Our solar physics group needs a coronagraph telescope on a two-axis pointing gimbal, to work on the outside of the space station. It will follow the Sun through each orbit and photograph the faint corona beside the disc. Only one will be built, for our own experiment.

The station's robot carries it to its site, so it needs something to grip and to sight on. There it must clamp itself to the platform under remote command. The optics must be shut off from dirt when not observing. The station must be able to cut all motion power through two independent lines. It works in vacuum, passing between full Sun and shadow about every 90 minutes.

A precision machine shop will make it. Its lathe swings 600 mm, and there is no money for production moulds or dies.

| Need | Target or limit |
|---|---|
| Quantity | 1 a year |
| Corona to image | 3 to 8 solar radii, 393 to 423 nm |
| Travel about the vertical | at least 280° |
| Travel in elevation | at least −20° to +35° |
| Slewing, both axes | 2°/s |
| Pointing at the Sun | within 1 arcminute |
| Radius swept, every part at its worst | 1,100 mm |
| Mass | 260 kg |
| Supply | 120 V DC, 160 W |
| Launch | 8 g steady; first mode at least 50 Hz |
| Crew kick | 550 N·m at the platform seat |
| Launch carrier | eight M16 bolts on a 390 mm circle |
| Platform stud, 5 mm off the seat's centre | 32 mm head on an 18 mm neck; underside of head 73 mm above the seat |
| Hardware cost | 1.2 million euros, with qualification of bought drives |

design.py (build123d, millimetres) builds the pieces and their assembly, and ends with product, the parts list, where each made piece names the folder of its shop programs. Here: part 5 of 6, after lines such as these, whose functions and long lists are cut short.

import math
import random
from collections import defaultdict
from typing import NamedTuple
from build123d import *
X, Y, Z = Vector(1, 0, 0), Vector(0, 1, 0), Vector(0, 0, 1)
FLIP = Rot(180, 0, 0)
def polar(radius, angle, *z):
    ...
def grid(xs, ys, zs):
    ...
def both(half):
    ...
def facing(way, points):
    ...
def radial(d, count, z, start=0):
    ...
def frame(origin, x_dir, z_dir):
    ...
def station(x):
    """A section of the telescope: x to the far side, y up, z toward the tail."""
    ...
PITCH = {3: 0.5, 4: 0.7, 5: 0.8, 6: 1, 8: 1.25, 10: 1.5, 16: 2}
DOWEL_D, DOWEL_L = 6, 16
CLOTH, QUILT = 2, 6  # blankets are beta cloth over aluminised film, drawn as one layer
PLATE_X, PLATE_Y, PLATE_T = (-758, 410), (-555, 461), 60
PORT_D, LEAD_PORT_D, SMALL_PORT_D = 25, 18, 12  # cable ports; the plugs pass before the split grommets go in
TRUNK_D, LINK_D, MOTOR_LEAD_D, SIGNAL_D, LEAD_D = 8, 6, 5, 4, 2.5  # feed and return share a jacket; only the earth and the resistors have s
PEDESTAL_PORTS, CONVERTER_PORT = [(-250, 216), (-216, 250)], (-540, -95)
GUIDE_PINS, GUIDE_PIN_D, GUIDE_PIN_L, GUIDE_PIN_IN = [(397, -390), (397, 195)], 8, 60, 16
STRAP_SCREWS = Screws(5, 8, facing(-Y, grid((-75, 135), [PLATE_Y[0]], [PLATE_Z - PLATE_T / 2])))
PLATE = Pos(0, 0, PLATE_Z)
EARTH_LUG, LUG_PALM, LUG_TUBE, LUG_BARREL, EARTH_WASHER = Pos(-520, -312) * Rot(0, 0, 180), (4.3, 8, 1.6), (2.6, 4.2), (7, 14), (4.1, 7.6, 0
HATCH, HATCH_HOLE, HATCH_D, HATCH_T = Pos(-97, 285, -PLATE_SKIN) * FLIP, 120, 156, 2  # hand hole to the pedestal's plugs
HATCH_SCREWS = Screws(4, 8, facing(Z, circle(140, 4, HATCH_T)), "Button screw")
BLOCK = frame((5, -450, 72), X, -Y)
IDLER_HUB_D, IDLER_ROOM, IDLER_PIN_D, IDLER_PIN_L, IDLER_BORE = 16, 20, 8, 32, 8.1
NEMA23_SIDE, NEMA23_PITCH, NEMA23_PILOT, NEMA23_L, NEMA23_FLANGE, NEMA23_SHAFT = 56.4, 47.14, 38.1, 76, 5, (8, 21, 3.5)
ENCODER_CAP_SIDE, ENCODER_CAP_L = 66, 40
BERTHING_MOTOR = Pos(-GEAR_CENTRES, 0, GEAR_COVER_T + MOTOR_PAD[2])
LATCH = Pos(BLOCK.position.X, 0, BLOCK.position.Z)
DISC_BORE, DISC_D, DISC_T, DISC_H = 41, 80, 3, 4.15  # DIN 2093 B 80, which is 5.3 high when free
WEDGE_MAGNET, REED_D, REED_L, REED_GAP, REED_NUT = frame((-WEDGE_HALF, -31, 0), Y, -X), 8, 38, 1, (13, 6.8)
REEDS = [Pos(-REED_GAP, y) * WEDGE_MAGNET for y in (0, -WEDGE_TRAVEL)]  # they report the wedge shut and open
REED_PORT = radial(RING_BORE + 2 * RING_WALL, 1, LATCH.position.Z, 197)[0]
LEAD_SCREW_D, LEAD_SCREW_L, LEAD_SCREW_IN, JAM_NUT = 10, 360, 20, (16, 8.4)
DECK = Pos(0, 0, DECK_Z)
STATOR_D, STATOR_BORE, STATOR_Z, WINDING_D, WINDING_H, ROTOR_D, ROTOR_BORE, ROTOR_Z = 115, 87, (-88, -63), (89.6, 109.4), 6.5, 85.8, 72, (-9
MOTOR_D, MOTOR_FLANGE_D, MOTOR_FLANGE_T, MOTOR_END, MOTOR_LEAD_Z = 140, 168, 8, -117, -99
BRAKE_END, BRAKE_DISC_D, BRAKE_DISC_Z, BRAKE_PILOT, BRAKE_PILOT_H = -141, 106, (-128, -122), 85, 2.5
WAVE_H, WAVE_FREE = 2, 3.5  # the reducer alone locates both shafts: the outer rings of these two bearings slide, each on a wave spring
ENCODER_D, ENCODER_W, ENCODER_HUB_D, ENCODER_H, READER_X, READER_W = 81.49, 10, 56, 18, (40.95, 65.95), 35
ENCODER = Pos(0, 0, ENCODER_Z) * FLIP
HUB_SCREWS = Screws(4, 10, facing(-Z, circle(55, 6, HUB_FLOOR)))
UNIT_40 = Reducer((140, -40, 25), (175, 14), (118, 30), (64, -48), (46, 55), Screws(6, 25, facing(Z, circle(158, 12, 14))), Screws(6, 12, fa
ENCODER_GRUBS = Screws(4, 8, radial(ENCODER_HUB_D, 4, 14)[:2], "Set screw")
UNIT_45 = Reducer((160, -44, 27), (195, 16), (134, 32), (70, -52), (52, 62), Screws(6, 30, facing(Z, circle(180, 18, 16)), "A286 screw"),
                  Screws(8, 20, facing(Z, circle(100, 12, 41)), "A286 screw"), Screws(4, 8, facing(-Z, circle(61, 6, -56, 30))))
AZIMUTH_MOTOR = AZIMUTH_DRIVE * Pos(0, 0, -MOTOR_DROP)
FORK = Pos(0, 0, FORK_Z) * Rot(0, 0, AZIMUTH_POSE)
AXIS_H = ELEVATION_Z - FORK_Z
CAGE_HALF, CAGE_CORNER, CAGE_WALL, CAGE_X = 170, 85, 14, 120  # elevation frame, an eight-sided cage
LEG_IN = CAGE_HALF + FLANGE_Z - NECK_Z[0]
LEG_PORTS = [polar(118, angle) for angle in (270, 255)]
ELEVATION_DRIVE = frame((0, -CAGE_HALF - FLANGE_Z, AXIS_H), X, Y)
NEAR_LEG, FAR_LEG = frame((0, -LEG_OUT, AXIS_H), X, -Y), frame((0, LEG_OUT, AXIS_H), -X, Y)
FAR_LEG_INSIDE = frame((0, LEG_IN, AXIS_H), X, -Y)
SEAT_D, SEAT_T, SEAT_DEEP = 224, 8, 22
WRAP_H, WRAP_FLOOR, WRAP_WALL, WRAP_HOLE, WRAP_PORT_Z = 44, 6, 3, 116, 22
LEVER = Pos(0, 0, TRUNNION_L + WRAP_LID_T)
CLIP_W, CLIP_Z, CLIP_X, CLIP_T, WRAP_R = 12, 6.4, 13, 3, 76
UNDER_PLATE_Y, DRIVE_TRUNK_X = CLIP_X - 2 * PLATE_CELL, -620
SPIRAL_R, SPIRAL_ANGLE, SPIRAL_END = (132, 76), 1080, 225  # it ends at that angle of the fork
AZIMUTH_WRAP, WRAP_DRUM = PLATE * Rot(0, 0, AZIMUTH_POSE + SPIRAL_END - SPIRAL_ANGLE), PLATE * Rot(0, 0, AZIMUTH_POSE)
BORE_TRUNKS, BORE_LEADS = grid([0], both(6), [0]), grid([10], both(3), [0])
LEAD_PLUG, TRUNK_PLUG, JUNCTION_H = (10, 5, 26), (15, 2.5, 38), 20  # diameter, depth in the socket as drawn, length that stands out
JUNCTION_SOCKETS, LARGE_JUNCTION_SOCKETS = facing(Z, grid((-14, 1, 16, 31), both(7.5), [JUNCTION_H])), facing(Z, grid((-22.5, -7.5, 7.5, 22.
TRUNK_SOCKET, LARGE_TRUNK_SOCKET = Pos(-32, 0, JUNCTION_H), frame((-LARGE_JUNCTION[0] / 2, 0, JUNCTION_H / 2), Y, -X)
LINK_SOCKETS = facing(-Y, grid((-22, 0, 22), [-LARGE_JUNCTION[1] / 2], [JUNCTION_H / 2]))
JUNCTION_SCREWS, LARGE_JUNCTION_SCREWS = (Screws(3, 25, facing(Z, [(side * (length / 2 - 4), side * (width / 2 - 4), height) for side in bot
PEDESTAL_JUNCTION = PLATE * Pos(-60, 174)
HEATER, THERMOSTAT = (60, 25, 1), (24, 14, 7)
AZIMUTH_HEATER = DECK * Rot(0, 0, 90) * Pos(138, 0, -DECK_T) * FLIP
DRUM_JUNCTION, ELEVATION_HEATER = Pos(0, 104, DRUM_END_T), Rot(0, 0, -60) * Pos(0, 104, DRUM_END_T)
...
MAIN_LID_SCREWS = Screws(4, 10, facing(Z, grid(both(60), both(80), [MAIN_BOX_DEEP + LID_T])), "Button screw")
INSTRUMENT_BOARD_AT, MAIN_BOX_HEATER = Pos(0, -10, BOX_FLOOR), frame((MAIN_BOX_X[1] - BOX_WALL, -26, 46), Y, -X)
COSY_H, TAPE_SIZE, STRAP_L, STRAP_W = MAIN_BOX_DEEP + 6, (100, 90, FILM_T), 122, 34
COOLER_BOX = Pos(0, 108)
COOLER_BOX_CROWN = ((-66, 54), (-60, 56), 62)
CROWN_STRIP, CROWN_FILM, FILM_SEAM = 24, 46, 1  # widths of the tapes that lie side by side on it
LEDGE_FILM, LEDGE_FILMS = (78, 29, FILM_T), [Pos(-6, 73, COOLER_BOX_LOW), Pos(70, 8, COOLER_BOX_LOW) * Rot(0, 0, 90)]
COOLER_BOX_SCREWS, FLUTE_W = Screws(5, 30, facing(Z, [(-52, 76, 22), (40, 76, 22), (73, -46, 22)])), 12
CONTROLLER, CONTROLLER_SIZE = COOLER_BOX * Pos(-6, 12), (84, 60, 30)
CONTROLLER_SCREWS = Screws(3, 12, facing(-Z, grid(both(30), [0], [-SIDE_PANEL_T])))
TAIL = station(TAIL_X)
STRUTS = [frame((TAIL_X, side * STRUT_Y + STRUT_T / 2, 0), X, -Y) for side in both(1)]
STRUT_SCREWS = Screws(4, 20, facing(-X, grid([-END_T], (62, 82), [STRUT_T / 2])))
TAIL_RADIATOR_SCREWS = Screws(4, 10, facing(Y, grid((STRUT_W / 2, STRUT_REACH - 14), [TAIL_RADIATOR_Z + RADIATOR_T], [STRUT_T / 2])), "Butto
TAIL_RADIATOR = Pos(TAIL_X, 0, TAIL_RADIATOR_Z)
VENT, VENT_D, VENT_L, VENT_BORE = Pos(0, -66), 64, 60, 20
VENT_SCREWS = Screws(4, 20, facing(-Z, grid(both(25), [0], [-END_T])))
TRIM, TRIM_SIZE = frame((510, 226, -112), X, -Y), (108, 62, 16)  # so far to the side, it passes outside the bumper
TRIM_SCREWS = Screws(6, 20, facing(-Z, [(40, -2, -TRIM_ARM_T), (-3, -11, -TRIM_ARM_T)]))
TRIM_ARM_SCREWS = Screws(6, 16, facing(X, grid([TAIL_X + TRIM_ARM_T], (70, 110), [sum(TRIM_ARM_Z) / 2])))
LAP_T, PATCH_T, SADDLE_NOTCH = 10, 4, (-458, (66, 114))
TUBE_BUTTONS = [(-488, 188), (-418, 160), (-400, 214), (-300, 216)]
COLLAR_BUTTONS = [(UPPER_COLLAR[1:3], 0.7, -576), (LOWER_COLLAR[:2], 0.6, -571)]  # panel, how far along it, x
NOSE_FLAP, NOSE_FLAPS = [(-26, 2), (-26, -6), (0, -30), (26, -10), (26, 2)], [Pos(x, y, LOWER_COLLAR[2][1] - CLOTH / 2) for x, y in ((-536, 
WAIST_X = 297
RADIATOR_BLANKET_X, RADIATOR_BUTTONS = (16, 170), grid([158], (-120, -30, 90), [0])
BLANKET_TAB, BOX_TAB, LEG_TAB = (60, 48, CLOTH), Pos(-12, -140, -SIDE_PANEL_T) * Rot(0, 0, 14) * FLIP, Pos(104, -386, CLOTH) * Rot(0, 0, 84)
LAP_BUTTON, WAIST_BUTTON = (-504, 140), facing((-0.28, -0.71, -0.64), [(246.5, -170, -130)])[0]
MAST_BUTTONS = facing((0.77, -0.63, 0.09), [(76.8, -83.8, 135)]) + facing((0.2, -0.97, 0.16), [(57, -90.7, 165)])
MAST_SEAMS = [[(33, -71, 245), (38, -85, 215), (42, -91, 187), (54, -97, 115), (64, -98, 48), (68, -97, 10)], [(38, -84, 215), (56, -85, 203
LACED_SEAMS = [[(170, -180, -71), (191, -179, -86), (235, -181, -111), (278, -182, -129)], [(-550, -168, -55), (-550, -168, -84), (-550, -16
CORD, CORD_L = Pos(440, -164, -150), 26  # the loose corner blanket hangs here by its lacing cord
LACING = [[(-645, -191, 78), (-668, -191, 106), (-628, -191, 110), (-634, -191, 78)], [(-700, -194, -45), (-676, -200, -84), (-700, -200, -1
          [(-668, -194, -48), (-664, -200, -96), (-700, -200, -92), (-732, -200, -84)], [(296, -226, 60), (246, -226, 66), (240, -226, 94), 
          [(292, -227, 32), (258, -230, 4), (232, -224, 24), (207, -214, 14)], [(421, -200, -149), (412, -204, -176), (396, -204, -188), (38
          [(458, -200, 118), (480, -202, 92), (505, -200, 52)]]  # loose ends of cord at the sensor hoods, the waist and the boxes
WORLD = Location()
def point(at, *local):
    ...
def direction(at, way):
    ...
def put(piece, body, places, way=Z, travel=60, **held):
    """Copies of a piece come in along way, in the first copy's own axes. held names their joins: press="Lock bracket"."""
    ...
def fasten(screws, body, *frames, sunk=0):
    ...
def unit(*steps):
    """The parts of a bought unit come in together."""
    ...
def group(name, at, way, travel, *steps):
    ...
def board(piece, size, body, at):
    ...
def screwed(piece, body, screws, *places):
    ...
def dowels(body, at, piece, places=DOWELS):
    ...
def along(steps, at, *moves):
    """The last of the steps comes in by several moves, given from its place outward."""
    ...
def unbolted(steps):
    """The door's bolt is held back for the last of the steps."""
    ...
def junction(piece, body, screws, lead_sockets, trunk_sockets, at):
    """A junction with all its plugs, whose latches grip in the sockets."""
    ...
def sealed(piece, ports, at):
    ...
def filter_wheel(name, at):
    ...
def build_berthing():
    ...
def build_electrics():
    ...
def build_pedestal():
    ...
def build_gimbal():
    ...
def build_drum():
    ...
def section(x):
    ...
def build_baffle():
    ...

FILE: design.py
def build_bench():
    tail, field, relay = TELESCOPE * TAIL, TELESCOPE * FIELD_MOUNT, TELESCOPE * RELAY_MOUNT
    struts, camera = [TELESCOPE * strut for strut in STRUTS], TELESCOPE * CAMERA
    spacers = lambda count: [seat * Pos(0, 0, -count * CAMERA_GAP) for seat in CAMERA_SCREWS.on(camera).seats]
    return [
        put("Rear wall", "telescope", tail),
        put("Radiator strut", "telescope", struts, X),
        fasten(STRUT_SCREWS, "telescope", *struts),
        group("vent", tail, Z, 25, put("Vent can", "telescope", tail * VENT), put("Vent filter", "telescope", tail * VENT, -Z, glue="Vent can")),
        fasten(VENT_SCREWS, "telescope", tail * VENT),
        put("Cooler", "telescope", camera * Pos(0, 0, CAMERA_GAP - COOLER_T), -Z, glue="Rear wall"),
        put("Gap pad", "telescope", camera, -Z, glue="Cooler"),
        put("Insulating spacer", "telescope", spacers(3), -Z, glue="Rear wall"),
        put("Camera", "telescope", camera, -Z),
        put("Insulating spacer", "telescope", spacers(1)),
        fasten(CAMERA_SCREWS, "telescope", camera),
        put("Optical bench", "telescope", TELESCOPE, -X),
        fasten(BENCH_REAR_SCREWS, "telescope", TELESCOPE),
        dowels("telescope", TELESCOPE * BENCH_NOSE, "Optical bench", BENCH_DOWELS),
        group("relay", relay, -Z, 420, put("Relay lens mount", "telescope", relay), put("Light shroud", "telescope", relay * Pos(0, 0, MOUNT_T), glue="Relay lens mount")),
        put("Relay lens", "telescope", relay * Pos(0, 0, MOUNT_T - 3), -Z, glue="Relay lens mount"),
        put("Field lens mount", "telescope", field, Y),
        fasten(LENS_MOUNT_SCREWS, "telescope", field, relay),
        put("Field lens", "telescope", field * Pos(0, 0, MOUNT_T - 3), -Z, glue="Field lens mount"),
        put("Collimator", "telescope", field * Pos(0, 0, MOUNT_T) * FLIP, -Z, glue="Field lens mount"),
        put("Lyot stop", "telescope", TELESCOPE * LYOT, Y),
        fasten(LYOT_SCREWS, "telescope", TELESCOPE * LYOT),
        put("Inner occulter", "telescope", field * Pos(0, 0, -INNER_OCCULTER_T), -Z),
        fasten(INNER_OCCULTER_SCREWS, "telescope", field),
        *[filter_wheel(name, TELESCOPE * at) for name, at in zip(("front wheel", "rear wheel"), WHEEL_STANDS)],
        junction("Large junction", "telescope", LARGE_JUNCTION_SCREWS, LARGE_JUNCTION_SOCKETS, [LARGE_TRUNK_SOCKET, *LINK_SOCKETS], TELESCOPE * BENCH_JUNCTION),
        put("Heater", "telescope", TELESCOPE * BENCH_HEATER, travel=20, glue="Optical bench"),
    ]


def build_optics():
    """The optical tube is built, focused and closed on the bench, and goes into the frame whole."""
    bulkhead = section(BULKHEAD_X)
    pins = lambda tube, feet: [put("Foot pin", "telescope", TELESCOPE * foot * FOOT_PIN * Pos(0, 0, FOOT_PIN_OUT - FOOT_PIN_L), travel=12, press=tube) for foot in feet]
    return group(
        "optical tube", TELESCOPE, X, 800,
        *build_bench(),
        group("rear tube", TELESCOPE, -X, 520, put("Rear tube", "telescope", section(0)), *pins("Rear tube", REAR_FEET)),
        fasten(REAR_SCREWS, "telescope", TELESCOPE),
        group("bulkhead", bulkhead, -Z, 30,
              put("Bulkhead", "telescope", bulkhead),
              sealed("Bulkhead", LANES, bulkhead * Pos(0, 0, BULKHEAD_T)),
              put("Objective", "telescope", bulkhead * Pos(0, 0, BULKHEAD_T - 3), -Z, glue="Bulkhead"),
              put("Rejection mirror", "telescope", bulkhead, -Z),
              fasten(MIRROR_SCREWS, "telescope", bulkhead)),
        fasten(BULKHEAD_SCREWS, "telescope", TELESCOPE),
        group("front tube", TELESCOPE, -X, 30,
              put("Tube", "telescope", section(0)),
              *pins("Tube", FRONT_FEET),
              sealed("Tube", NOSE_PORTS, TELESCOPE),
              build_baffle(),
              fasten(FRONT_SCREWS, "telescope", TELESCOPE)),
        fasten(JOINT_SCREWS, "telescope", TELESCOPE),
        sealed("Rear tube", TUBE_PORTS, TELESCOPE),
        *[put("Tube hatch", "telescope", section(x), Y) + fasten(TUBE_HATCH_SCREWS, "telescope", section(x)) for x in TUBE_HATCHES],
    )

def build_telescope():
    mast, tail = TELESCOPE * MAST, TELESCOPE * TAIL
    tracker = mast * Pos(0, 0, MAST_H - MAST_T)
    buttons = [section(0) * radial(TUBE_D + 2 * QUILT, 1, x, angle)[0] for x, angle in TUBE_BUTTONS]
    feet = [TELESCOPE * foot for pair in zip(FRONT_FEET, REAR_FEET) for foot in pair]
    return [
        screwed("Telescope foot", "telescope", FOOT_CAGE_SCREWS, *feet[:2]),
        along(build_optics(), TELESCOPE, Z * 2, X * 800),
        screwed("Telescope foot", "telescope", FOOT_CAGE_SCREWS, *feet[2:]),
        *[fasten(FOOT_TUBE_SCREWS, "telescope", foot) for foot in feet],
        put("Shoulder blanket", "telescope", TELESCOPE * frame((-CAGE_X, 0, 0), -Y, -X), travel=520, glue="Elevation frame"),
        put("Tube blanket", "telescope", section(0), -Z, 400, glue="Tube"),
        put("Lap blanket", "telescope", section(0), Y, glue="Tube blanket"),
        put("Button", "telescope", section(0) * radial(TUBE_D + 2 * (QUILT + LAP_T), 1, *LAP_BUTTON)[0], travel=10, glue="Lap blanket"),
        put("Tube patch", "telescope", section(0), -X, 20, glue="Tube blanket"),
        *[put("Button", "telescope", at, travel=10, glue="Tube blanket") for at in buttons],
        put("Upper frame blanket", "telescope", TELESCOPE, glue="Elevation frame"),
        put("Lower frame blanket", "telescope", TELESCOPE * FLIP, glue="Elevation frame"),
        put("Waist blanket", "telescope", TELESCOPE * frame((WAIST_X, 0, 0), -Y, -X), -Z, 520, glue="Elevation frame"),
        put("Button", "telescope", TELESCOPE * WAIST_BUTTON, travel=10, sew="Waist blanket"),
        put("Aft blanket", "telescope", section(WAIST_X), X, 260, sew="Waist blanket"),
        put("Tail blanket", "telescope", tail, travel=140, glue="Rear wall"),
        put("Tail band", "telescope", section(0), -X, 30, glue="Rear tube"),
        put("Trim arm", "telescope", TELESCOPE, X),
        fasten(TRIM_ARM_SCREWS, "telescope", TELESCOPE),
        screwed("Trim mass", "telescope", TRIM_SCREWS, TELESCOPE * TRIM),
        put("Tail radiator", "telescope", TELESCOPE * TAIL_RADIATOR),
        fasten(TAIL_RADIATOR_SCREWS, "telescope", *[TELESCOPE * strut for strut in STRUTS]),
        put("Radiator blanket", "telescope", TELESCOPE * TAIL_RADIATOR, X, 160, glue="Tail radiator"),
        put("Button", "telescope", [TELESCOPE * TAIL_RADIATOR * Pos(x, y, -CLOTH) * FLIP for x, y, _ in RADIATOR_BUTTONS], travel=10, sew="Radiator blanket"),
        group("mast", mast, Z, 30,
              put("Star tracker", "telescope", tracker),
              *[put("Mast leg", "telescope", mast * Rot(0, 0, angle), X) for angle in (0, 180)],
              fasten(TRACKER_SCREWS, "telescope", tracker)),
        fasten(MAST_SCREWS, "telescope", mast),
        put("Mast blanket", "telescope", mast, travel=300, glue="Mast leg"),
        *[put("Button", "telescope", mast * at, travel=10, sew="Mast blanket") for at in MAST_BUTTONS],
    ]


def collar_button(panel, share, x):
    start, end = map(Vector, panel)
    return section(x) * facing((end - start).cross(Z), [start + (end - start) * share])[0] * Pos(0, 0, CLOTH / 2)


def build_nose():
    hinge, sun, deck = TELESCOPE * HINGE, TELESCOPE * SUN_BRACKET, TELESCOPE * NOSE_DECK
    saddles = [TELESCOPE * saddle for saddle in NOSE_SADDLES]
    return [
        group("hinge", hinge, Y, 40,
              put("Door hinge", "telescope", hinge),
              put("Hinge bush", "telescope", hinge * Pos(0, 0, -HINGE_HALF), travel=20, press="Door hinge"),
              group("knuckle", hinge, Z, 100, put("Door knuckle", "door", hinge), put("Hinge pin", "door", hinge * Pos(0, 0, KNUCKLE_Z[0] + HINGE_PIN_IN - HINGE_PIN_L), -Z, press="Door knuckle")),
              group("door drive", hinge, Z, 30,
                    put("Door motor plate", "telescope", hinge),
                    unit(put("Door motor", "telescope", hinge * DOOR_MOTOR, -Z), put("Door motor shaft", "door", hinge * DOOR_MOTOR)),
                    fasten(DOOR_MOTOR_SCREWS, "telescope", hinge * DOOR_MOTOR)),
              fasten(MOTOR_PLATE_SCREWS, "telescope", hinge),
              fasten(DOOR_GRUB, "door", hinge)),
        fasten(HINGE_SCREWS, "telescope", hinge),
        unbolted(group("door leaf", TELESCOPE, -X, 60,
                       put("Door", "door", section(DOOR_X)),
                       put("Magnet", "door", section(DOOR_X + DOOR_SKIN) * Pos(DOOR_SWITCH.position), glue="Door"))),
        fasten(DOOR_SCREWS, "door", hinge),
        put("Door blanket", "door", section(DOOR_X) * FLIP, glue="Door"),
        group("sun sensors", sun, -X, 40,
              put("Sensor bracket", "telescope", sun),
              put("Sensor plate", "telescope", sun, -Z),
              fasten(SUN_PLATE_SCREWS, "telescope", sun),
              put("Small grommet", "telescope", [sun * at * FLIP * Pos(0, 0, SUN_PLATE_T) for at in SUN_SENSORS], travel=10, press="Sensor plate"),
              screwed("Sun sensor", "telescope", SUN_SENSOR_SCREWS, *[sun * at for at in SUN_SENSORS])),
        fasten(SUN_BRACKET_SCREWS, "telescope", sun),
        *[put("Sensor hood", "telescope", sun * at, travel=140, glue="Sensor plate") for at in SUN_SENSORS],
        put("Sensor blanket", "telescope", sun, -X, glue="Sensor plate"),
        put("Nose saddle", "telescope", saddles[::-1], Y),
        fasten(NOSE_SADDLE_SCREWS, "telescope", *saddles),
        put("Saddle blanket", "telescope", TELESCOPE, travel=80, glue="Nose saddle"),
        put("Upper collar", "telescope", section(0), Y, sew="Saddle blanket"),
        put("Button", "telescope", collar_button(*COLLAR_BUTTONS[0]), travel=10, sew="Upper collar"),
        put("Lower collar", "telescope", section(0), -Y, 120, glue="Tube"),
        put("Button", "telescope", collar_button(*COLLAR_BUTTONS[1]), travel=10, sew="Lower collar"),
        put("Nose flap", "telescope", [TELESCOPE * at for at in NOSE_FLAPS], -Z, 20, sew="Lower collar"),
        put("Nose deck", "telescope", deck),
        fasten(NOSE_DECK_SCREWS, "telescope", *saddles),
        screwed("Round fixture", "telescope", FITTING_SCREWS, deck * NOSE_FITTING),
        screwed("Target", "telescope", TARGET_SCREWS, deck * NOSE_TARGET),
    ]


def build_boxes():
    panel = TELESCOPE * SIDE_PANEL
    box, saddles = panel * MAIN_BOX, [TELESCOPE * saddle for saddle in SIDE_SADDLES]
    cloth, corner = box * Pos(2, 0, COSY_H + CLOTH), TELESCOPE * CORD * frame((0, 0, -CORD_L), X, -Y)
    crown = panel * COOLER_BOX * Pos(COOLER_BOX_CROWN[0][0] + FILM_SEAM, 0, COOLER_BOX_CROWN[2])
    return [
        put("Side saddle", "telescope", saddles, -X),
        fasten(SIDE_SADDLE_SCREWS, "telescope", *saddles),
        group("side panel", panel, Z, 30,
              put("Side panel", "telescope", panel),
              put("Blanket tab", "telescope", panel * BOX_TAB, travel=10, glue="Side panel"),
              put("Grommet", "telescope", [panel * port * FLIP * Pos(0, 0, SIDE_PANEL_T) for port in SIDE_PANEL_PORTS], travel=10, press="Side panel"),
              screwed("Camera controller", "telescope", CONTROLLER_SCREWS, panel * CONTROLLER)),
        fasten(SIDE_PANEL_SCREWS, "telescope", *saddles),
        put("Cooler box", "telescope", panel * COOLER_BOX),
        fasten(COOLER_BOX_SCREWS, "telescope", panel * COOLER_BOX),
        put("Crown strip", "telescope", crown, glue="Cooler box"),
        put("Crown film", "telescope", [crown * Pos(CROWN_STRIP + FILM_SEAM + k * (CROWN_FILM + FILM_SEAM), 0) for k in range(2)], glue="Cooler box"),
        put("Ledge film", "telescope", [panel * COOLER_BOX * at for at in LEDGE_FILMS], glue="Cooler box"),
        screwed("Main box", "telescope", MAIN_BOX_SCREWS, box),
        put("Grommet", "telescope", box * Pos(*MAIN_BOX_PORT, BOX_FLOOR), press="Main box"),
        board("Instrument board", INSTRUMENT_BOARD, "telescope", box * INSTRUMENT_BOARD_AT),
        put("Heater", "telescope", box * MAIN_BOX_HEATER, travel=20, glue="Main box"),
        put("Main box lid", "telescope", box * Pos(0, 0, MAIN_BOX_DEEP)),
        fasten(MAIN_LID_SCREWS, "telescope", box),
        put("Main box blanket", "telescope", box, travel=80, glue="Side panel"),
        put("Amber patch", "telescope", cloth, glue="Main box blanket"),
        put("Cross strap", "telescope", cloth * Pos(0, 0, TAPE_SIZE[2]), glue="Amber patch"),
        put("Corner blanket", "corner blanket", corner, -Y),
        put("Corner lining", "corner blanket", corner * Pos(0, 0, CLOTH / 2), sew="Corner blanket"),
    ]


def build_fittings():
    head = STAND * STAND_HEAD
    return [
        screwed("Plate hatch", "base", HATCH_SCREWS, PLATE * HATCH),
        group("post", STAND, Z, 25, put("Fixture post", "base", STAND), dowels("base", STAND * FLIP, "Fixture post", STAND_DOWELS), dowels("base", head, "Fixture post", HEAD_DOWELS)),
        fasten(STAND_SCREWS, "base", STAND),
        screwed("Fixture head", "base", HEAD_SCREWS, head),
        screwed("Rail fixture", "base", H_SCREWS, head * H_FIXTURE),
        screwed("Square fixture", "base", SQUARE_SCREWS, head * SQUARE_FIXTURE),
        screwed("Target", "base", TARGET_SCREWS, head * STAND_TARGET),
        *[put("Edge tape", "base", at, glue="Adapter plate") for at in EDGE_TAPES],
        screwed("Heat sink", "base", SINK_SCREWS, SINK),
        screwed("Load resistor", "base", RESISTOR_SCREWS, *[SINK * at for at in RESISTORS]),
        put("Power umbilical", "base", PLATE, -Y, 200, glue="Adapter plate"),
        put("Umbilical plug", "base", PLATE, -Y - Z, 100, glue="Adapter plate"),
        put("Data umbilical", "base", PLATE, -X, 200, glue="Adapter plate"),
    ]


def build():
    stages = (build_berthing, build_electrics, build_pedestal, build_gimbal, build_telescope, build_nose, build_boxes, build_drum, build_fittings)
    return [step for stage in stages for steps in stage() for step in steps]


# ---------------------------------------------------------------- Cables

JACKET, WIRE, EARTH, VIOLET, BROWN, AMBER = "black rubber", "white plastic", "green plastic", "#8a4a8f plastic", "#7a5236 plastic", "#d9a012 plastic"


def via(body, at, *corners, loose=False):
    """Corners of a cable's way on one body; loose ones are rounded as widely as they can be."""
    return [(body, (at * Pos(*corner)).position, loose) for corner in corners]


def coil(body, at, radii, angles, heights, step=45):
    count = round(abs(angles[1] - angles[0]) / step)
    part = lambda ends, k: ends[0] + (ends[1] - ends[0]) * k / count
    return via(body, at, *(polar(part(radii, k) / math.cos(math.radians(step / 2)), part(angles, k), part(heights, k)) for k in range(count + 1)), loose=True)


def cable(d, finish, *runs):
    """Straights between the corners, joined by bends of three and a half diameters."""
    bodies, corners, loose = zip(*sum(runs, []))
    sides = [b - a for a, b in zip(corners, corners[1:])]
    cuts = [0, *(min(a.length, b.length) / 2 if wide else 3.5 * d * math.tan(math.radians(a.get_angle(b) / 2)) for a, b, wide in zip(sides, sides[1:], loose[1:])), 0]
    through = []
    for k, side in enumerate(sides):
        way, both_cuts = side.normalized(), cuts[k] + cuts[k + 1]
        places = [cuts[k], side.length - cuts[k + 1]] if both_cuts < side.length - 2 else [side.length * cuts[k] / both_cuts]
        through += [[body, point(WORLD, corners[k] + way * place), direction(WORLD, way)] for body, place in zip(bodies[k:], places)]
    return {"d": d, "finish": finish, "through": through}


def header(body, board_at, place, height):
    """Straight up from a board's header."""
    return via(body, board_at, (*place, STANDOFF_H + BOARD_T), (*place, height))


def outlet(body, socket, reach, plug=LEAD_PLUG):
    """Straight out of the plug in a socket."""
    return via(body, socket, (0, 0, plug[2]), (0, 0, reach))


def through_seal(seal, port, k, *depths):
    """Straight through one hole of a seal on the telescope."""
    x, y, _ = SEALS[seal][1][k]
    return via("telescope", TELESCOPE * port, *grid([x], [y], depths))


def heater_end(body, at, height):
    return via(body, at, (0, 0, height), (0, 0, THERMOSTAT[2]))


def supply_cables():
    inlet_x, (right, front) = CONVERTER_X[0] + CONVERTER_INLET[2], CONVERTER_PORT
    inlet = lambda dx, dz: via("base", PLATE, *grid([inlet_x + dx], (-312, -272), [CONVERTER_INLET[1] + dz]))
    power, data, safety = (via("base", PANEL * seat, (0, 0, -15), (0, 0, -26)) for seat in SOCKETS)
    board = lambda name, height: header("base", POWER_BOARD_AT, POWER_HEADERS[name], height)
    axis = lambda k, name, height: header("base", DRIVE_BOX * AXIS_BOARDS[k], AXIS_HEADERS[name], height)
    terminal = lambda k, side: via("base", SINK * RESISTORS[k], *grid([side * (RESISTOR_L / 2 + out) for out in (10, 34)], [0], [RESISTOR_H / 2]), loose=True)
    droop = lambda dz: via("base", PLATE * Pos(0, 0, dz), (-480, -318, 24), (-340, -350, 120), (-200, -420, 170), (-115, -510, 70), (-100, -590, -20), (-40, -580, -44), (60, -570, 14), loose=True)
    module_end = MODULE_X[1] - 14
    return [
        *[cable(LINK_D, JACKET, via("base", PANEL * seat, (0, 0, 50), (0, 0, 80)), via("base", PLATE, end)) for seat, end in zip(SOCKETS, [(-588, -499, 72), (-578, -502, 70), (-596, -497, 74)])],
        cable(MOTOR_LEAD_D, WIRE, power, inlet(-5, 3), via("base", CONVERTER_MODULE, (module_end + 22, 0, 24), (module_end, 0, 24))),
        cable(LEAD_D, EARTH, via("base", PANEL * Pos(-5, 0) * SOCKETS[0], (0, 0, -15), (0, 0, -26)), via("base", PLATE * EARTH_LUG, (46, 27, 28), *grid((42, LUG_BARREL[1]), [0], [LUG_TUBE[1] / 2]))),
        cable(SIGNAL_D, WIRE, data, inlet(5, 3), board("station", 60)[::-1]),
        cable(MOTOR_LEAD_D, WIRE, safety, inlet(0, -1), board("safety", 52)[::-1]),
        cable(TRUNK_D, WIRE, via("base", CONVERTER_MODULE, *grid([-30], [10], (MODULE_H, 70))), board("supply", 70)[::-1]),
        cable(TRUNK_D, JACKET, board("drives", CONVERTER_OUTLET[1]), via("base", PLATE, (DRIVE_TRUNK_X, 0, CONVERTER_OUTLET[1]), *grid([DRIVE_TRUNK_X], (80, 330), [CLIP_Z])),
              via("base", DRIVE_BOX, (200, *DRIVE_BOX_INLET[1:]), (52, *DRIVE_BOX_INLET[1:])), axis(0, "bus in", 56)[::-1]),
        cable(TRUNK_D, JACKET, axis(0, "bus out", 76), axis(1, "bus in", 76)[::-1]),
        cable(LEAD_D, WIRE, axis(0, "heater", 30), heater_end("base", DRIVE_BOX * DRIVE_BOX_HEATER, 30)),
        cable(TRUNK_D, JACKET, board("berthing", 60), via("base", PLATE, (right, front, 60), (right, front, -80)),
              via("base", PLATE, *grid((right, 150), [UNDER_PLATE_Y], [-PLATE_T - CLIP_Z])), via("base", WORLD, (150, -470, 112), (100, -530, 28), (10, -554, 36), loose=True),
              via("base", BLOCK * BERTHING_MOTOR, *grid((56, ENCODER_CAP_SIDE / 2), [-12], [NEMA23_L + ENCODER_CAP_L / 2]))),
        *[cable(LEAD_D, WIRE, board("wedge", 36 + aside), via("base", PLATE, *grid([right + aside], [front - 7], (36 + aside, -80))), via("base", REED_PORT, *grid([0], [aside], (50, -40))),
                via("base", LATCH * reed, (0, 0, REED_L + 20), (0, 0, REED_L))) for aside, reed in zip(both(2), REEDS)],
        cable(LEAD_D, WIRE, board("resistors", 46), inlet(-3, -6)[::-1], droop(0), terminal(0, -1)[::-1]),
        cable(LEAD_D, WIRE, board("resistors", 50), inlet(3, -6)[::-1], droop(4), via("base", SINK, (-110, 0, 60), (-84, 150, 80), loose=True), terminal(3, -1)[::-1]),
        *[cable(LEAD_D, WIRE, terminal(k, side), via("base", SINK * RESISTORS[k], (side * 84, 38, 50), loose=True), terminal(k + 1, side)[::-1]) for k, side in enumerate((1, -1, 1))],
    ]


def through_the_wrap(place, height, top):
    """The cables are laced one above the other in the spiral, and from its drum on they turn with the fork."""
    x, y, _ = place
    gate = polar(SPIRAL_R[1] / math.cos(math.pi / 8), SPIRAL_END)[1]
    return (via("base", AZIMUTH_WRAP, (SPIRAL_R[0], -120, height)) + coil("base", AZIMUTH_WRAP, SPIRAL_R, (0, SPIRAL_ANGLE), (height, height))[1:-1]
            + via("fork", WRAP_DRUM, polar(SPIRAL_R[1] / math.cos(math.pi / 8), SPIRAL_END, height), loose=True)
            + via("fork", WRAP_DRUM, (x, gate, height), (x, y, height)) + via("fork", FORK, (x, y, top)))


def trunks():
    def to_pedestal(k, name, port, hole, aside):
        x, _, z = DRIVE_BOX_PORTS[port]
        return (header("base", DRIVE_BOX * AXIS_BOARDS[k], AXIS_HEADERS[name], z - BOX_FLOOR + 24 * k) + via("base", DRIVE_BOX, (x - aside, 36, z), (x - aside, -40, z))
                + via("base", PLATE * Pos(aside * 0.7, aside * 0.7), (*PEDESTAL_PORTS[hole], -40 - 20 * hole), (*PEDESTAL_PORTS[hole], 28)))

    def to_leg(k, height):
        side = both(1)[k]
        return through_the_wrap(BORE_TRUNKS[k], height, 76) + via("fork", FORK, (0, 140 * side, 76), (0, side * (LEG_IN - CLIP_Z), 150))

    drum, wrap = FORK * NEAR_LEG, FORK * FAR_LEG * Pos(0, 0, SEAT_T)
    return [
        cable(TRUNK_D, JACKET, to_pedestal(0, "actuator", 0, 1, 0), outlet("base", PEDESTAL_JUNCTION * TRUNK_SOCKET, 88, TRUNK_PLUG)[::-1]),
        cable(TRUNK_D, JACKET, to_pedestal(1, "actuator", 1, 0, -5), to_leg(0, 17), via("fork", FORK, (0, CLIP_Z - LEG_IN, 212), (0, 34 - LEG_IN, 270)),
              via("fork", drum * Pos(LEG_PORTS[0]), *grid([0], [-1.5], (-74, 94))), coil("fork", drum, (112, 112), (225, 135), (94, 94)),
              outlet("fork", drum * DRUM_JUNCTION * TRUNK_SOCKET, 68, TRUNK_PLUG)[::-1]),
        cable(TRUNK_D, JACKET, to_pedestal(1, "bus out", 1, 0, 5), to_leg(1, CLIP_Z), via("fork", FORK, (0, LEG_IN - CLIP_Z, 240)),
              via("fork", wrap, (0, 240 - AXIS_H, WRAP_PORT_Z), (0, -82, WRAP_PORT_Z)), coil("fork", wrap, (WRAP_R, WRAP_R), (232.5, 142.5), [WRAP_FLOOR + CLIP_Z] * 2),
              via("telescope", wrap, polar(92, 90, 18), polar(100, 40, WRAP_PORT_Z), (80, 0, WRAP_PORT_Z), (0, 0, WRAP_PORT_Z)),
              through_seal("Trunk seal", TRUNK_PORT, 0, -38), outlet("telescope", TELESCOPE * BENCH_JUNCTION * LARGE_TRUNK_SOCKET, 68, TRUNK_PLUG)[::-1]),
    ]


def drive_leads():
    drum, inside = FORK * NEAR_LEG, FORK * FAR_LEG_INSIDE
    pedestal = lambda k, height: outlet("base", PEDESTAL_JUNCTION * JUNCTION_SOCKETS[k], height - JUNCTION_H)
    in_drum = lambda k, height: outlet("fork", drum * DRUM_JUNCTION * JUNCTION_SOCKETS[k], height - JUNCTION_H)
    motor = lambda body, at: via(body, at, (0, 98, MOTOR_LEAD_Z), (0, WINDING_D[1] / 2, MOTOR_LEAD_Z))
    brake = lambda body, at, angle: via(body, at, polar(100, angle, BRAKE_END + 6), polar(MOTOR_D / 2, angle, BRAKE_END + 6))
    reader = lambda body, at, side: via(body, at * ENCODER, *grid([92], (side * 64, 0), [ENCODER_W / 2]), (READER_X[1], 0, ENCODER_W / 2))
    return [
        cable(MOTOR_LEAD_D, WIRE, pedestal(5, 170), motor("base", AZIMUTH_MOTOR)),
        cable(LEAD_D, WIRE, pedestal(2, 120), brake("base", AZIMUTH_MOTOR, 110)),
        cable(SIGNAL_D, WIRE, pedestal(4, 100), reader("base", AZIMUTH_MOTOR, -1)),
        cable(LEAD_D, WIRE, pedestal(3, 200), heater_end("base", AZIMUTH_HEATER, 30)),
        cable(MOTOR_LEAD_D, WIRE, in_drum(5, 70), coil("fork", drum, (100, 100), (45, -45), (76, 52)), motor("fork", FORK * ELEVATION_DRIVE)),
        cable(LEAD_D, WIRE, in_drum(0, 60), brake("fork", FORK * ELEVATION_DRIVE, 240)),
        cable(SIGNAL_D, WIRE, in_drum(2, 98), reader("fork", FORK * ELEVATION_DRIVE, 1)),
        cable(LEAD_D, WIRE, in_drum(4, 58), heater_end("fork", drum * ELEVATION_HEATER, 58)),
        *[cable(LEAD_D, WIRE, pedestal(6 + k, 56 + 4 * k), coil("base", PLATE, (180, 180), (65, 20 - 45 * k), [56 + 4 * k] * 2), via("base", PLATE, (*port, 120)),
                via("base", DECK, (*port, 9)), via("base", limit, (HALL_X[0], 0, 9))) for k, (port, limit) in enumerate(zip(LIMIT_PORTS, AZIMUTH_LIMITS))],
        *[cable(LEAD_D, WIRE, pedestal(k, 56 + 8 * k), via("base", PLATE, polar(172, 120, 56 + 8 * k), polar(200, 140, 56 + 3 * k), loose=True), through_the_wrap(BORE_LEADS[k], 25.5 - 3 * k, 54),
                via("fork", FORK, (BORE_LEADS[k][0], 112 * side, 54)), via("fork", FORK * cup, (0, 0, -125), (0, 0, -NUT_L))) for k, (side, cup) in enumerate(zip(both(1), TOE_CUPS))],
        *[cable(LEAD_D, WIRE, via("fork", FORK * limit, (HALL_X[1], 0, 9 + aside), (32, 0, 9 + aside)), via("fork", inside, *(polar(136, angle, 9 + aside) for angle in angles), loose=True),
                via("fork", FORK, *((aside - 27, y, z) for y, z in ((LEG_IN - 8, 145), (130, 58), (-130, 58), (8 - LEG_IN, 145)))),
                via("fork", drum * Pos(LEG_PORTS[1]), (aside, 0, -54), (aside, 0, 68 + aside)), coil("fork", drum, (122, 122), (285, 420), [68 + aside] * 2), in_drum(k, 62 + aside)[::-1])
          for k, limit, aside, angles in zip((6, 7), ELEVATION_LIMITS, both(1.5), ([240], [170, 205, 240]))],
    ]

def instrument_leads():
    on = lambda at, *corners: via("telescope", TELESCOPE * at, *corners)
    bench = lambda k, reach: outlet("telescope", TELESCOPE * BENCH_JUNCTION * LARGE_JUNCTION_SOCKETS[k], reach)
    box, near_lane = SIDE_PANEL * MAIN_BOX, LANES["Fourfold seal"]
    board = lambda name, height: header("telescope", TELESCOPE * box * INSTRUMENT_BOARD_AT, INSTRUMENT_HEADERS[name], height)
    under_the_beam = lambda x: on(WORLD, *grid([x], (15, near_lane.position.X), [-56]))
    to_wheel = lambda k, x: on(WORLD, (x, 100, -25)) if k else under_the_beam(x)
    to_nose = lambda k, socket: bench(socket, 48 + 6 * k) + under_the_beam(40 + 4 * k) + through_seal("Fourfold seal", station(0) * near_lane, k, 16 + 4 * k, -490)
    to_mouth = lambda k: through_seal("Twin seal", MOUTH * Pos(FRONT_PORT), k, 60, -12)

    def controller(k, depth):
        knee = 46
        x, _, z = (SIDE_PANEL.inverse() * CAMERA_PORT * Pos(SEALS["Camera seal"][1][k][0], 0, knee)).position
        return on(SIDE_PANEL, (x, CONTROLLER.position.Y - CONTROLLER_SIZE[1] / 2, z)) + through_seal("Camera seal", CAMERA_PORT, k, knee, depth)

    def link(k, name):
        """One of three cables of twelve cores, side by side from the junction to the board."""
        socket, aside = BENCH_JUNCTION * LINK_SOCKETS[k], SEALS["Link seal"][1][k][0]
        x, y, _ = (LINK_PORT * Pos(aside, 0, aside - 44)).position
        return cable(LINK_D, JACKET, outlet("telescope", TELESCOPE * socket, socket.position.Y - y, TRUNK_PLUG), on(WORLD, (x, y, socket.position.Z)),
                     through_seal("Link seal", LINK_PORT, k, aside - 44, 74), board(name, 48)[::-1])

    return [
        *[link(k, name) for k, name in enumerate(("bus", "motors", "sensors"))],
        cable(MOTOR_LEAD_D, WIRE, board("camera", 46), through_seal("Link seal", LINK_PORT, 3, 72, -24), controller(0, -24)[::-1]),
        cable(LEAD_D, WIRE, board("heater", 38), heater_end("telescope", TELESCOPE * box * MAIN_BOX_HEATER, 18)),
        cable(SIGNAL_D, WIRE, controller(1, -66), on(CAMERA, (-70, 0, -18), (-CAMERA_SIDE / 2, 0, -18))),
        cable(LEAD_D, WIRE, controller(2, -54), on(CAMERA, *grid((-80, -COOLER_SIDE / 2), [0], [CAMERA_GAP - COOLER_T / 2]))),
        *[cable(SIGNAL_D, WIRE, bench(9 + 2 * k, 64), to_wheel(k, 152), on(at, (-70, -36, -17), (-60, 0, -17), (-NEMA17_SIDE / 2, 0, -17))) for k, at in enumerate(WHEEL_STANDS)],
        *[cable(LEAD_D, WIRE, bench(6 + 2 * k, 50), to_wheel(k, 144), on(at * WHEEL_HALL, (-45, 0, 9), (HALL_X[0], 0, 9))) for k, at in enumerate(WHEEL_STANDS)],
        cable(LEAD_D, WIRE, bench(10, 36), on(WORLD, (166, 62, -29), (190, 92, -74), (400, 92, -74)), heater_end("telescope", TELESCOPE * BENCH_HEATER, 24)),
        cable(SIGNAL_D, WIRE, bench(7, 130), through_seal("Single seal", MAST_PORT, 0, -40), on(MAST, (0, 0, MAST_H - MAST_T - TRACKER_L))),
        cable(SIGNAL_D, WIRE, bench(5, 100), through_seal("Single seal", station(0) * LANES["Single seal"], 0, 40, DOOR_PORT.position.X), through_seal("Single seal", DOOR_PORT, 0, -46),
              on(HINGE * DOOR_MOTOR, (56, 0, -88), (DOOR_MOTOR_D / 2, 0, -88))),
        *[cable(LEAD_D, WIRE, to_nose(2 * k, k), through_seal("Twin seal", SUN_PORT, k, 28, -52), on(SUN_BRACKET * at, (0, 0, -26), (0, 0, 0))) for k, at in enumerate(SUN_SENSORS)],
        cable(LEAD_D, WIRE, to_nose(1, 3), to_mouth(0), on(MOUTH * SOLENOID, (-24, SOLENOID_W / 2, 12))),
        cable(LEAD_D, WIRE, to_nose(3, 4), to_mouth(1), on(MOUTH * DOOR_SWITCH, (HALL_X[1], 0, 10))),
        cable(SIGNAL_D, WIRE, bench(2, 65), through_seal("Trunk seal", TRUNK_PORT, 1, -45), through_seal("Single seal", FAR_HUB * LEVER * LID_PORT, 0, 24),
              on(FAR_HUB * LEVER * LEVER_CUP, (0, 0, -70), (0, 0, -NUT_L))),
    ]


def outside_wires():
    """Hanks of thermocouple wire, bonding straps, the blankets' lacing cords, and the ties of the umbilical."""

    def hank(body, at, radius, turns, start):
        stray = random.Random(turns)
        loops = [polar(radius * math.sqrt(2) * stray.uniform(0.84, 1.04), 180 + 90 * k, stray.uniform(0, 14)) for k in range(1, 4 * turns)]
        return cable(3, VIOLET, via(body, at, start, *loops, start, loose=True))

    def tie(k):
        before, (*centre, radius), after = UMBILICAL[k - 1:k + 2]
        return cable(3, WIRE, coil("base", PLATE * facing(Vector(after[:3]) - Vector(before[:3]), [centre])[0], [radius + 3] * 2, (0, 450), (-2, 2), 90))

    spool, tags = FORK * frame((245, 250, 225), X, -Y), [(-54, -116), (48, -58), (60, -106)]
    sleeved = PLATE * frame((-620, -412, 108), -Y, (0.8, 0, 0.6))
    studs = [(seat * Pos(0, 0, STRAP_SCREWS.size + 2)).position for seat in STRAP_SCREWS.seats]
    return [
        hank("telescope", TELESCOPE * MAST * frame((-22, -100, 188), X, -Y), 52, 5, (-40, 0, -10)),
        hank("fork", FORK * frame((180, -300, AXIS_H - 28), polar(1, 70), polar(1, -20)), 72, 8, (-80, 0, -4)),
        hank("fork", spool, 72, 10, (-86, 0, 4)),
        *[cable(SIGNAL_D, VIOLET, via("fork", spool, polar(-84, angle, 17), polar(104, angle, 17))) for angle in (-36, -84, -132, 4)],
        cable(TRUNK_D, WIRE, via("fork", spool, (-86, -70, 0), (-20, -120, 0), (80, -90, 0), (100, 10, 0), (50, 60, -6), loose=True)),
        hank("base", PLATE * frame((-445, -410, 44), Z, -Y), 34, 6, (-43, 0, 0)),
        cable(10, JACKET, via("telescope", TELESCOPE * MAST, (44, -102, 118), (96, -122, 122), (136, -70, 96), (128, 10, 50), (120, 30, 8), loose=True)),
        *[cable(SIGNAL_D, BROWN, via("base", WORLD, a, (a + b) / 2 + Vector(0, -4, -36), b, loose=True)) for a, b in zip(studs, studs[1:])],
        cable(SIGNAL_D, BROWN, via("base", WORLD, studs[0], (-150, -565, 100), (-420, -590, 70), (-530, -580, 124), loose=True)),
        cable(SIGNAL_D, BROWN, via("base", WORLD, studs[1], (280, -562, 150), (410, -562, 146), (500, -568, 154), loose=True)),
        *[cable(LEAD_D, finish, via("fork", FORK * NEAR_LEG, (-226, -326, -6), (-200, -380, 60), (-140 + spread, -470, 150), (-100 + spread, -600 + spread, 160), loose=True))
          for finish, spread in ((BROWN, -8), (JACKET, 6), (BROWN, 34))],
        *[cable(12, AMBER, via("fork", FORK * NEAR_LEG, (-100 + spread, -600 + spread, 160), (-124 + spread, -616 + spread, 160))) for spread in (-8, 6, 34)],  # their taped plugs
        cable(SIGNAL_D, VIOLET, via("telescope", TELESCOPE * MAST, (-74, -116, 200), (20, -120, 222), (97, -110, 216), loose=True)),
        *[cable(1.5, WIRE, via("telescope", TELESCOPE, *corners, loose=True)) for corners in LACING + LACED_SEAMS],
        *[cable(1.5, WIRE, via("telescope", TELESCOPE * MAST, *corners, loose=True)) for corners in MAST_SEAMS],
        *[cable(1.5, VIOLET, via("fork", spool, (x, -46, 10), (x, y, 10))) for x, y in tags],
        *[cable(12, AMBER, via("fork", spool, (x, y, 10), (x, y - 22, 10))) for x, y in tags],  # the spool's taped plugs
        cable(SIGNAL_D, WIRE, via("base", sleeved, (0, 0, -12), (0, 0, 100)), via("base", PLATE, (-502, -412, 90), (-474, -412, 56), loose=True)),
        *[cable(10, AMBER, via("base", sleeved, (0, 0, z), (0, 0, z + 36))) for z in (0, 58)],  # its marker sleeves
        cable(1.5, WIRE, via("telescope", TELESCOPE * CORD, (0, 0, 0)), via("corner blanket", TELESCOPE * CORD, (0, 0, -CORD_L))),
        *[tie(k) for k in UMBILICAL_TIES],
    ]


def harness():
    return supply_cables() + trunks() + drive_leads() + instrument_leads() + outside_wires()


# ---------------------------------------------------------------- Bill of materials

ALUMINIUM, SHEET, STAINLESS, TITANIUM = "aluminium 6061-T6", "aluminium 5052-H32", "stainless steel 303", "titanium grade 2"
WHITE, BLACK, GREY, BETA_CLOTH = "#efece8 paint", "black anodised aluminium", "#8c8a86 anodised aluminium", "#f1e9e4 fabric"
MADE = {
    (ALUMINIUM, "aluminium"): ["Adapter plate", "Berthing ring", "Drive block", "Gear cover", "Bearing cap", "Pedestal deck", "Drive box", "Heat sink", "Drive housing", "Azimuth housing",
                               "Output flange", "Azimuth frame", "Elevation frame", "Wrap housing", "Wrap hood", "Wrap drum", "Drum back", "Drum face", "Drum shell",
                               "Radiator post", "Lock lever", "Bumper housing", "Striker", "Rear wall", "Door knuckle", "Door hinge", "Door motor plate", "Side saddle", "Main box"],
    ("aluminium 7075-T6", "aluminium"): ["Azimuth flange"],  # it bears the heads of the A286 screws
    (ALUMINIUM, WHITE): ["Converter wall", "Guide post", "Guide cone", "Fixture post", "Fixture head", "Lock bracket", "Bolt catcher", "Tube", "Rear tube", "Vent can", "Door", "Nose saddle", "Side panel"],
    (ALUMINIUM, BLACK): ["Target", "Front ring", "Vane spacer", "Baffle ring", "Occulter", "Bulkhead", "Optical bench", "Field lens mount", "Relay lens mount", "Light shroud", "Wheel stand", "Filter wheel"],
    (ALUMINIUM, GREY): ["Rail fixture", "Square fixture", "Round fixture", "Cup plate", "Sensor bracket", "Latch housing", "Spring cap"],
    (ALUMINIUM, "polished aluminium"): ["Neck gusset", "Drive radiator", "Cooler box"],
    (SHEET, "aluminium"): ["Pedestal cone", "Pedestal ring", "Pedestal rib", "Plate hatch", "Drive box lid", "Connector panel", "Mast leg", "Main box lid", "Pad plate", "Trim arm"],
    (SHEET, WHITE): ["Converter cover", "Tail radiator", "Wrap lid", "Sensor plate"],
    (SHEET, BLACK): ["Spider", *VANE_HOLES, "Inner occulter", "Lyot stop", "Tube hatch", "Nose deck"],
    (STAINLESS, "stainless steel"): ["Berthing bolt", "Berthing pinion", "Berthing wheel", "Rotor hub", "Input ring", "Buffer post", "Trim mass", "Hinge pin"],
    ("stainless steel 420", "blackened steel"): ["Lock cone", "Lock cup", "Lock pin", "Wedge seat"],
    ("stainless spring steel 301", "stainless steel"): ["Lock spring"],
    ("phosphor bronze", "bronze"): ["Berthing idler", "Berthing wedge"],
    ("copper", "copper"): ["Radiator strut"],
    (TITANIUM, "titanium"): ["Trunnion", "Bearing seat", "Telescope foot", "Motor housing", "Encoder plate", "Cable tube", "Wrap tube"],  # seats and journals expand nearly as their bearings do
    (TITANIUM, WHITE): ["Lock arm"],
    ("silicone", "black rubber"): ["Bumper pad", "Buffer ring"],
    ("FR4", "green"): ["Axis board", "Power board", "Instrument board"],
    ("fabric", BETA_CLOTH): ["Pedestal skirt", "Skirt hem", "Deck blanket", "Lock blanket", "Bumper blanket", "Drive box blanket", "Near leg blanket", "Far leg blanket", "Flap tag", "Drum band",
                             "Drum blanket", "Drum fringe", "Drum flap", "Tube blanket", "Lap blanket", "Tube patch", "Upper collar", "Lower collar", "Saddle blanket", "Sensor hood",
                             "Door blanket", "Shoulder blanket", "Upper frame blanket", "Lower frame blanket", "Mast blanket", "Waist blanket", "Aft blanket", "Tail blanket",
                             "Tail band", "Radiator blanket", "Blanket tab", "Main box blanket", "Cross strap", "Sensor blanket", "Corner blanket"],
    ("fabric", "gold"): ["Gold flap", "Nose flap", "Fringe lining", "Corner lining"],  # aluminised polyimide film
    ("fabric", "silver"): ["Foil cap"],  # aluminised film
    ("PET", AMBER): ["Amber patch", "Drum tape", "Edge tape"],  # polyimide film
    ("PET", "silver"): ["Radiator film", "Crown strip", "Crown film", "Ledge film", "Mouth film"],  # silvered FEP tape, emissivity 0.8, solar absorptance 0.08
}


def material_of(piece):
    return next(material for (material, _), names in MADE.items() if piece in names)


def thread(d, start, end, male=False, pitch=None):
    return {"male": male, "d": d, "pitch": pitch or PITCH[d], "from": list(start), "to": list(end)}


def threads(screws, grip, depth):
    """The tapped holes of a bought part, which begin grip under the screws' heads."""
    return [thread(screws.size, point(seat, 0, 0, -grip), point(seat, 0, 0, -grip - depth)) for seat in screws.seats]


def bought(name, material, finish, grams, tapped_holes=None):
    return {"bought": name, "material": material, "finish": finish, "grams": grams, **({"threads": tapped_holes} if tapped_holes else {})}


def rings(piece, name, outer, inner, finish="ground steel"):
    return {f"{piece} outer ring": bought(name, "bearing steel", finish, outer), f"{piece} inner ring": bought(name, "bearing steel", finish, inner)}


REDUCER = "strain wave reducer, hollow unit 40, 160 to 1, 294 N m, bore 46, output pilot 118 h7, vacuum grease, no lip seals"
AZIMUTH_REDUCER = "strain wave reducer, hollow unit 45, 160 to 1, 402 N m, bore 52, output pilot 134 h7, vacuum grease, no lip seals"
TORQUE_MOTOR = "frameless brushless motor kit, stator 115, stack 25, 1.45 N m/A, 6 ohm, run on 28 V, with Hall board"
BRAKE = "spring-applied hollow-shaft vacuum brake 4 N m, 28 V 12 W, bore 68, 140 x 24, pilots 85"
NEMA23 = "NEMA stepper motor 23 for vacuum, 56 x 76, D shaft 8, 1.9 N m, with encoder and driver, 28 V 2 A"
NEMA17 = "vacuum stepper motor, NEMA 17 flange, 34 long, 0.26 N m, 1.3 A"
GEAR_MOTOR = "vacuum DC gear motor with encoder, 36 across, 28 V 1 A, 3 N m"
RING_ENCODER = "absolute ring encoder with read head, 18 bit, bore 40, 5 V"
SOLENOID_BOLT = "vacuum solenoid bolt, spring-extended, pin 4, stroke 6, 8 N, 28 V 0.5 A"
BOUGHT = {
    "Reducer housing": bought(REDUCER, "alloy steel", "grey steel", 5236),
    "Reducer output": bought(REDUCER, "bearing steel", "bright steel", 1540, threads(UNIT_40.output_screws, 5, 9)),
    "Wave generator": bought(REDUCER, "alloy steel", "bright steel", 660, threads(HUB_SCREWS, 6, 4.5)),
    "Azimuth reducer housing": bought(AZIMUTH_REDUCER, "alloy steel", "grey steel", 6800),
    "Azimuth reducer output": bought(AZIMUTH_REDUCER, "bearing steel", "bright steel", 2000, threads(UNIT_45.output_screws, 9, 12)),
    "Azimuth wave generator": bought(AZIMUTH_REDUCER, "alloy steel", "bright steel", 860, threads(UNIT_45.input_screws, 4, 4.5)),
    "Motor stator": bought(TORQUE_MOTOR, "laminated silicon steel", "steel", 549),
    "Motor windings": bought(TORQUE_MOTOR, "copper, potted", "copper", 375),
    "Motor rotor": bought(TORQUE_MOTOR, "steel ring with neodymium magnets", "nickel", 367),
    "Brake body": bought(BRAKE, "mild steel S235", "nickel", 1500),
    "Brake disc": bought(BRAKE, "steel disc with linings", "black", 150),
    "Encoder ring": bought(RING_ENCODER, "mild steel S235", "blackened steel", 384, threads(ENCODER_GRUBS, 0, 8)),
    "Encoder reader": bought(RING_ENCODER, "aluminium", "aluminium", 32),
    **rings("Rotor bearing", "ball bearing 6814, 70 x 90 x 10, vacuum grease", 75, 60),
    **rings("Tail bearing", "ball bearing 6808, 40 x 52 x 7, vacuum grease", 17, 15),
    "Rotor wave spring": bought(f"wave spring 85 x 89.5 x 0.5, six waves, {WAVE_FREE} free, 46 N/mm", "stainless spring steel 301", "stainless steel", 2.4) | {"flexible": True},
    "Tail wave spring": bought(f"wave spring 47.5 x 51.5 x 0.4, four waves, {WAVE_FREE} free, 23 N/mm", "stainless spring steel 301", "stainless steel", 1) | {"flexible": True},
    **rings("Idler bearing", "ball bearing 6016, 80 x 125 x 22, vacuum grease", 480, 370),
    **rings("Bolt bearing", "shielded ball bearing 17 x 40 x 12, vacuum grease", 39, 26, "blackened steel"),
    "Berthing motor": bought(NEMA23, "laminated steel", "black paint", 1050),
    "Berthing motor cap": bought(NEMA23, "aluminium", "#e09a1e anodised aluminium", 120),
    "Berthing motor shaft": bought(NEMA23, STAINLESS, "ground steel", 10),
    "Disc spring": bought(f"disc spring {DISC_D} x {DISC_BORE} x {DISC_T}, 5.3 free, 7840 N at {DISC_H} high", "spring steel 51CrV4", "blackened steel", 87),
    "Disc washer": bought("hardened shim ring 63 x 80 x 1, DIN 988", "spring steel", "blackened steel", 15),
    "Reed switch": bought("threaded barrel reed switch M8 x 38, 200 V 0.5 A, with lead and plug", STAINLESS, "stainless steel", 9, [thread(REED_D, (0, 0, 0), (0, 0, REED_L), True)]),
    "Reed nut": {"bought": f"ISO4032 M{REED_D}", "finish": "stainless steel"},
    "Wheel motor": bought(NEMA17, "laminated steel", "black paint", 216, threads(NEMA17_SCREWS, WHEEL_STAND_T, 4.5)),
    "Wheel motor shaft": bought(NEMA17, STAINLESS, "ground steel", 4),
    "Door motor": bought(GEAR_MOTOR, "stainless steel", "steel", 409, threads(DOOR_MOTOR_SCREWS, MOTOR_PLATE_T, 7)),
    "Door motor shaft": bought(GEAR_MOTOR, "steel C45", "steel", 11),
    "Hinge bush": bought("dry flanged bush 8 x 12 x 8, flange 16 x 2, polyimide with molybdenum disulphide", "polyimide", "dark grey plastic", 1.1),
    "Door solenoid": bought(SOLENOID_BOLT, "steel and copper", "nickel", 62),
    "Door bolt": bought(SOLENOID_BOLT, "stainless steel 430", "stainless steel", 10),
    "Hall switch": bought("Hall switch 20 x 12 x 14, 5 V 10 mA, with lead and plug", "pbt", "black plastic", 6),
    "Junction": bought("junction connector block 90 x 32 x 22, nine keyed push-pull sockets, 60 V 8 A", "peek", "dark grey plastic", 90),
    "Large junction": bought("junction connector block 90 x 46 x 22, sixteen keyed push-pull sockets, 60 V 8 A", "peek", "dark grey plastic", 140),
    "Trunk plug": bought("keyed push-pull plug, 15 across, for cable of 6 to 8, 60 V 8 A", "brass, nickel plated", "nickel", 28),
    "Lead plug": bought("keyed push-pull plug, 10 across, for cable of 2.5 to 5, 60 V 5 A", "brass, nickel plated", "nickel", 10),
    "Heater": bought("polyimide foil heater 60 x 25, 28 V 15 W, with thermostat at -10 C and thermal cut-out", "polyimide", AMBER, 7),
    "Cable gland": bought("split silicone gland insert 34.5 x 14, for two cables of 8 and two of 2.5", "silicone", "black rubber", 13),
    "Cable clip": bought("cushioned loop clip for an 8 mm harness, M5", "stainless steel 304", "stainless steel", 6.5),
    "Grommet": bought(f"split flanged silicone grommet for a {PORT_D} mm hole", "silicone", "black rubber", 1.5),
    "Lead grommet": bought(f"split flanged silicone grommet for an {LEAD_PORT_D} mm hole", "silicone", "black rubber", 1),
    "Small grommet": bought(f"split flanged silicone grommet for a {SMALL_PORT_D} mm hole", "silicone", "black rubber", 0.6),
    **{name: bought(f"split flanged silicone sealing insert for a hole of {hole}, for cable of {' + '.join(str(d) for *_, d in cables)}", "silicone", "black rubber", round(hole**2 / 150))
       for name, (hole, cables) in SEALS.items()},
    "Standoff": bought("board spacer M3, 8 high, with a stud of 6", "brass", "brass", 1.8, [thread(3, (0, 0, 0), (0, 0, -6), True), thread(3, (0, 0, 8), (0, 0, 2))]),
    "Release nut": bought("non-explosive split-spool release actuator for an M6 bolt, 28 V 1 A", STAINLESS, "stainless steel", 110,
                          [thread(NUT_THREAD, (0, 0, 0), (0, 0, NUT_NOSE), True), thread(RELEASE_BOLT.size, (0, 0, NUT_NOSE), (0, 0, 0))]),
    "Bolt spring": bought("compression spring, wire 0.5, 8 across, 22 free, 7 coils, 0.26 N/mm", "stainless spring steel 301", "stainless steel", 0.26),
    "Bolt washer": {"bought": f"ISO7089 M{RELEASE_BOLT.size}", "finish": "stainless steel"},
    "Converter": bought("isolated DC-DC converter 120 V to 28 V, 400 W, with a separate 100 W channel and input fuses", "aluminium", "aluminium", 750),
    "Earth lug": bought("bare ring terminal 2.5 mm2, M4", "copper, tinned", "tin", 1.2),
    "Earth washer": bought("spring lock washer M4, DIN 127 B, 4.1 x 7.6 x 0.9", "stainless spring steel 301", "stainless steel", 0.2),
    "Power inlet": bought("bulkhead inlet M12, K-coded, four pins and earth, 630 V 12 A", "brass, nickel plated", "nickel", 21, [thread(SOCKET_THREAD, (0, 0, -15), (0, 0, 0), True, 1.5), thread(12, (0, 0, 4), (0, 0, 13), True, 1)]),
    "Power coupler": bought("field coupler M12, K-coded, four shrouded contacts and earth, 630 V 12 A", "brass, nickel plated", "nickel", 23, [thread(12, (0, 0, 4), (0, 0, 14), pitch=1)]),
    "Safety inlet": bought("bulkhead inlet M12, A-coded, twelve pins, 30 V 1.5 A", "brass, nickel plated", "nickel", 21, [thread(SOCKET_THREAD, (0, 0, -15), (0, 0, 0), True, 1.5), thread(12, (0, 0, 4), (0, 0, 13), True, 1)]),
    "Safety coupler": bought("field coupler M12, A-coded, twelve shrouded contacts, 30 V 1.5 A", "brass, nickel plated", "nickel", 23, [thread(12, (0, 0, 4), (0, 0, 14), pitch=1)]),
    "Panel socket": bought("bulkhead socket M12, X-coded, eight contacts, 60 V 0.5 A", "brass, nickel plated", "nickel", 21, [thread(SOCKET_THREAD, (0, 0, -15), (0, 0, 0), True, 1.5), thread(12, (0, 0, -5), (0, 0, 4), pitch=1)]),
    "Socket nut": bought("lock nut M16 x 1.5, 3 thick", "brass, nickel plated", "nickel", 3, [thread(SOCKET_THREAD, (0, 0, 0), (0, 0, 3), pitch=1.5)]),
    "Cable plug": bought("field plug M12, X-coded, eight pins, 60 V 0.5 A", "brass, nickel plated", "nickel", 23, [thread(12, (0, 0, -4), (0, 0, 4), True, 1)]),
    "Load resistor": bought("aluminium-housed resistor 10 ohm, 100 W", "aluminium", "#d9791c paint", 115),
    "Power umbilical": bought("power cable bundle in aluminised wrap, 1 m", "copper wire in ptfe", "chrome", 3000),
    "Umbilical plug": bought("cable end in polyimide wrap", "copper wire in ptfe", "gold", 250),
    "Data umbilical": bought("data cable bundle in aluminised wrap, 0.3 m", "copper wire in ptfe", "chrome", 700),
    "Objective": bought("cemented achromat lens, 50 across, focal length 150, violet coating", "glass", "clear glass", 72),
    "Field lens": bought("cemented achromat lens, 40 across, focal length 100, violet coating", "glass", "clear glass", 41),
    "Collimator": bought("cemented achromat lens, 40 across, focal length 150, violet coating", "glass", "clear glass", 32),
    "Relay lens": bought("cemented achromat lens, 25 across, focal length 75, violet coating", "glass", "clear glass", 9),
    "Filter": bought("interference filter 25.4 x 3, from a set of 393 to 423 nm", "glass", "clear glass", 4),
    "Camera": bought("polarisation camera, C-mount, 12 V 5 W", "aluminium", "black paint", 320, threads(CAMERA_SCREWS, 3 * CAMERA_GAP, 10)),
    "Cooler": bought("thermoelectric cooler 40 x 40 x 3.2, 12 V 1 A", "ceramic", "white", 22),
    "Gap pad": bought("tacky thermal gap pad 40 x 40 x 1, low outgassing, squeezed to 0.8", "silicone", "grey plastic", 4),
    "Insulating spacer": bought("PEEK spacer 4.2 x 7.5 x 4", "peek", "#b9a88c plastic", 0.16),
    "Rejection mirror": bought(f"off-axis concave metal mirror, {MIRROR_D} across, hole {MIRROR_HOLE}, focal length {MIRROR_FOCUS}", "aluminium", "chrome", 490, threads(MIRROR_SCREWS, BULKHEAD_T, 10.5)),
    "Vent filter": bought("sintered filter disc 38 x 3, pores 40 micron", "sintered stainless steel", "grey steel", 16),
    "Camera controller": bought("payload computer module with camera port, cooler driver, 128 GB store and 100 Mbit Ethernet, 28 V 20 W", "aluminium", "aluminium", 220, threads(CONTROLLER_SCREWS, SIDE_PANEL_T, 5.5)),
    "Sun sensor": bought("two-axis digital Sun sensor 40 x 120, with Sun-present flag, RS-485, 5 V 50 mA", "aluminium", "black paint", 280, threads(SUN_SENSOR_SCREWS, SUN_PLATE_T, 7.5)),
    "Star tracker": bought("star tracker with baffle, 5 V 1.5 W", "aluminium", "aluminium", 450, threads(TRACKER_SCREWS, MAST_T, 6.5)),
    "Button": bought("blanket button 11 mm", "polyimide", "#a8a08c plastic", 0.3),
    "Dowel": {"bought": f"ISO2338 {DOWEL_D}x{DOWEL_L}"},
    "Foot pin": {"bought": f"ISO2338 {DOWEL_D}x{FOOT_PIN_L}"},
    "Guide pin": bought(f"hardened dowel pin {GUIDE_PIN_D} m6 x {GUIDE_PIN_L}, DIN 6325", "bearing steel 100Cr6, hardened", "ground steel", 23.5),
    "Stop pin": bought(f"hardened dowel pin {STOP_D} m6 x {2 * LOCK_HALF}, DIN 6325", "bearing steel 100Cr6, hardened", "ground steel", 15.5),
    "Idler pin": bought(f"hardened dowel pin {IDLER_PIN_D} m6 x {IDLER_PIN_L}, DIN 6325", "bearing steel 100Cr6, hardened", "ground steel", 12.5),
    "Lead screw": {"bought": f"ROD M{LEAD_SCREW_D}x{LEAD_SCREW_L}", "finish": "stainless steel"},
    "Jam nut": {"bought": f"ISO4032 M{LEAD_SCREW_D}", "finish": "stainless steel"},
    "Magnet": {"bought": f"MAGNET {MAGNET_D}x{MAGNET_T}"},
    "Tie rod": {"bought": f"ROD M{ROD_D}x{ROD_L}", "finish": "stainless steel"},
    "Tie rod nut": {"bought": f"ISO4032 M{ROD_D}", "finish": "stainless steel"},
}
STANDARDS = {"Screw": "ISO4762 {}", "A286 screw": "ISO4762 {} A286", "Button screw": "ISO7380 {}", "Set screw": "ISO4026 {}"}  # A2-70, but for those of A286, 1100 MPa
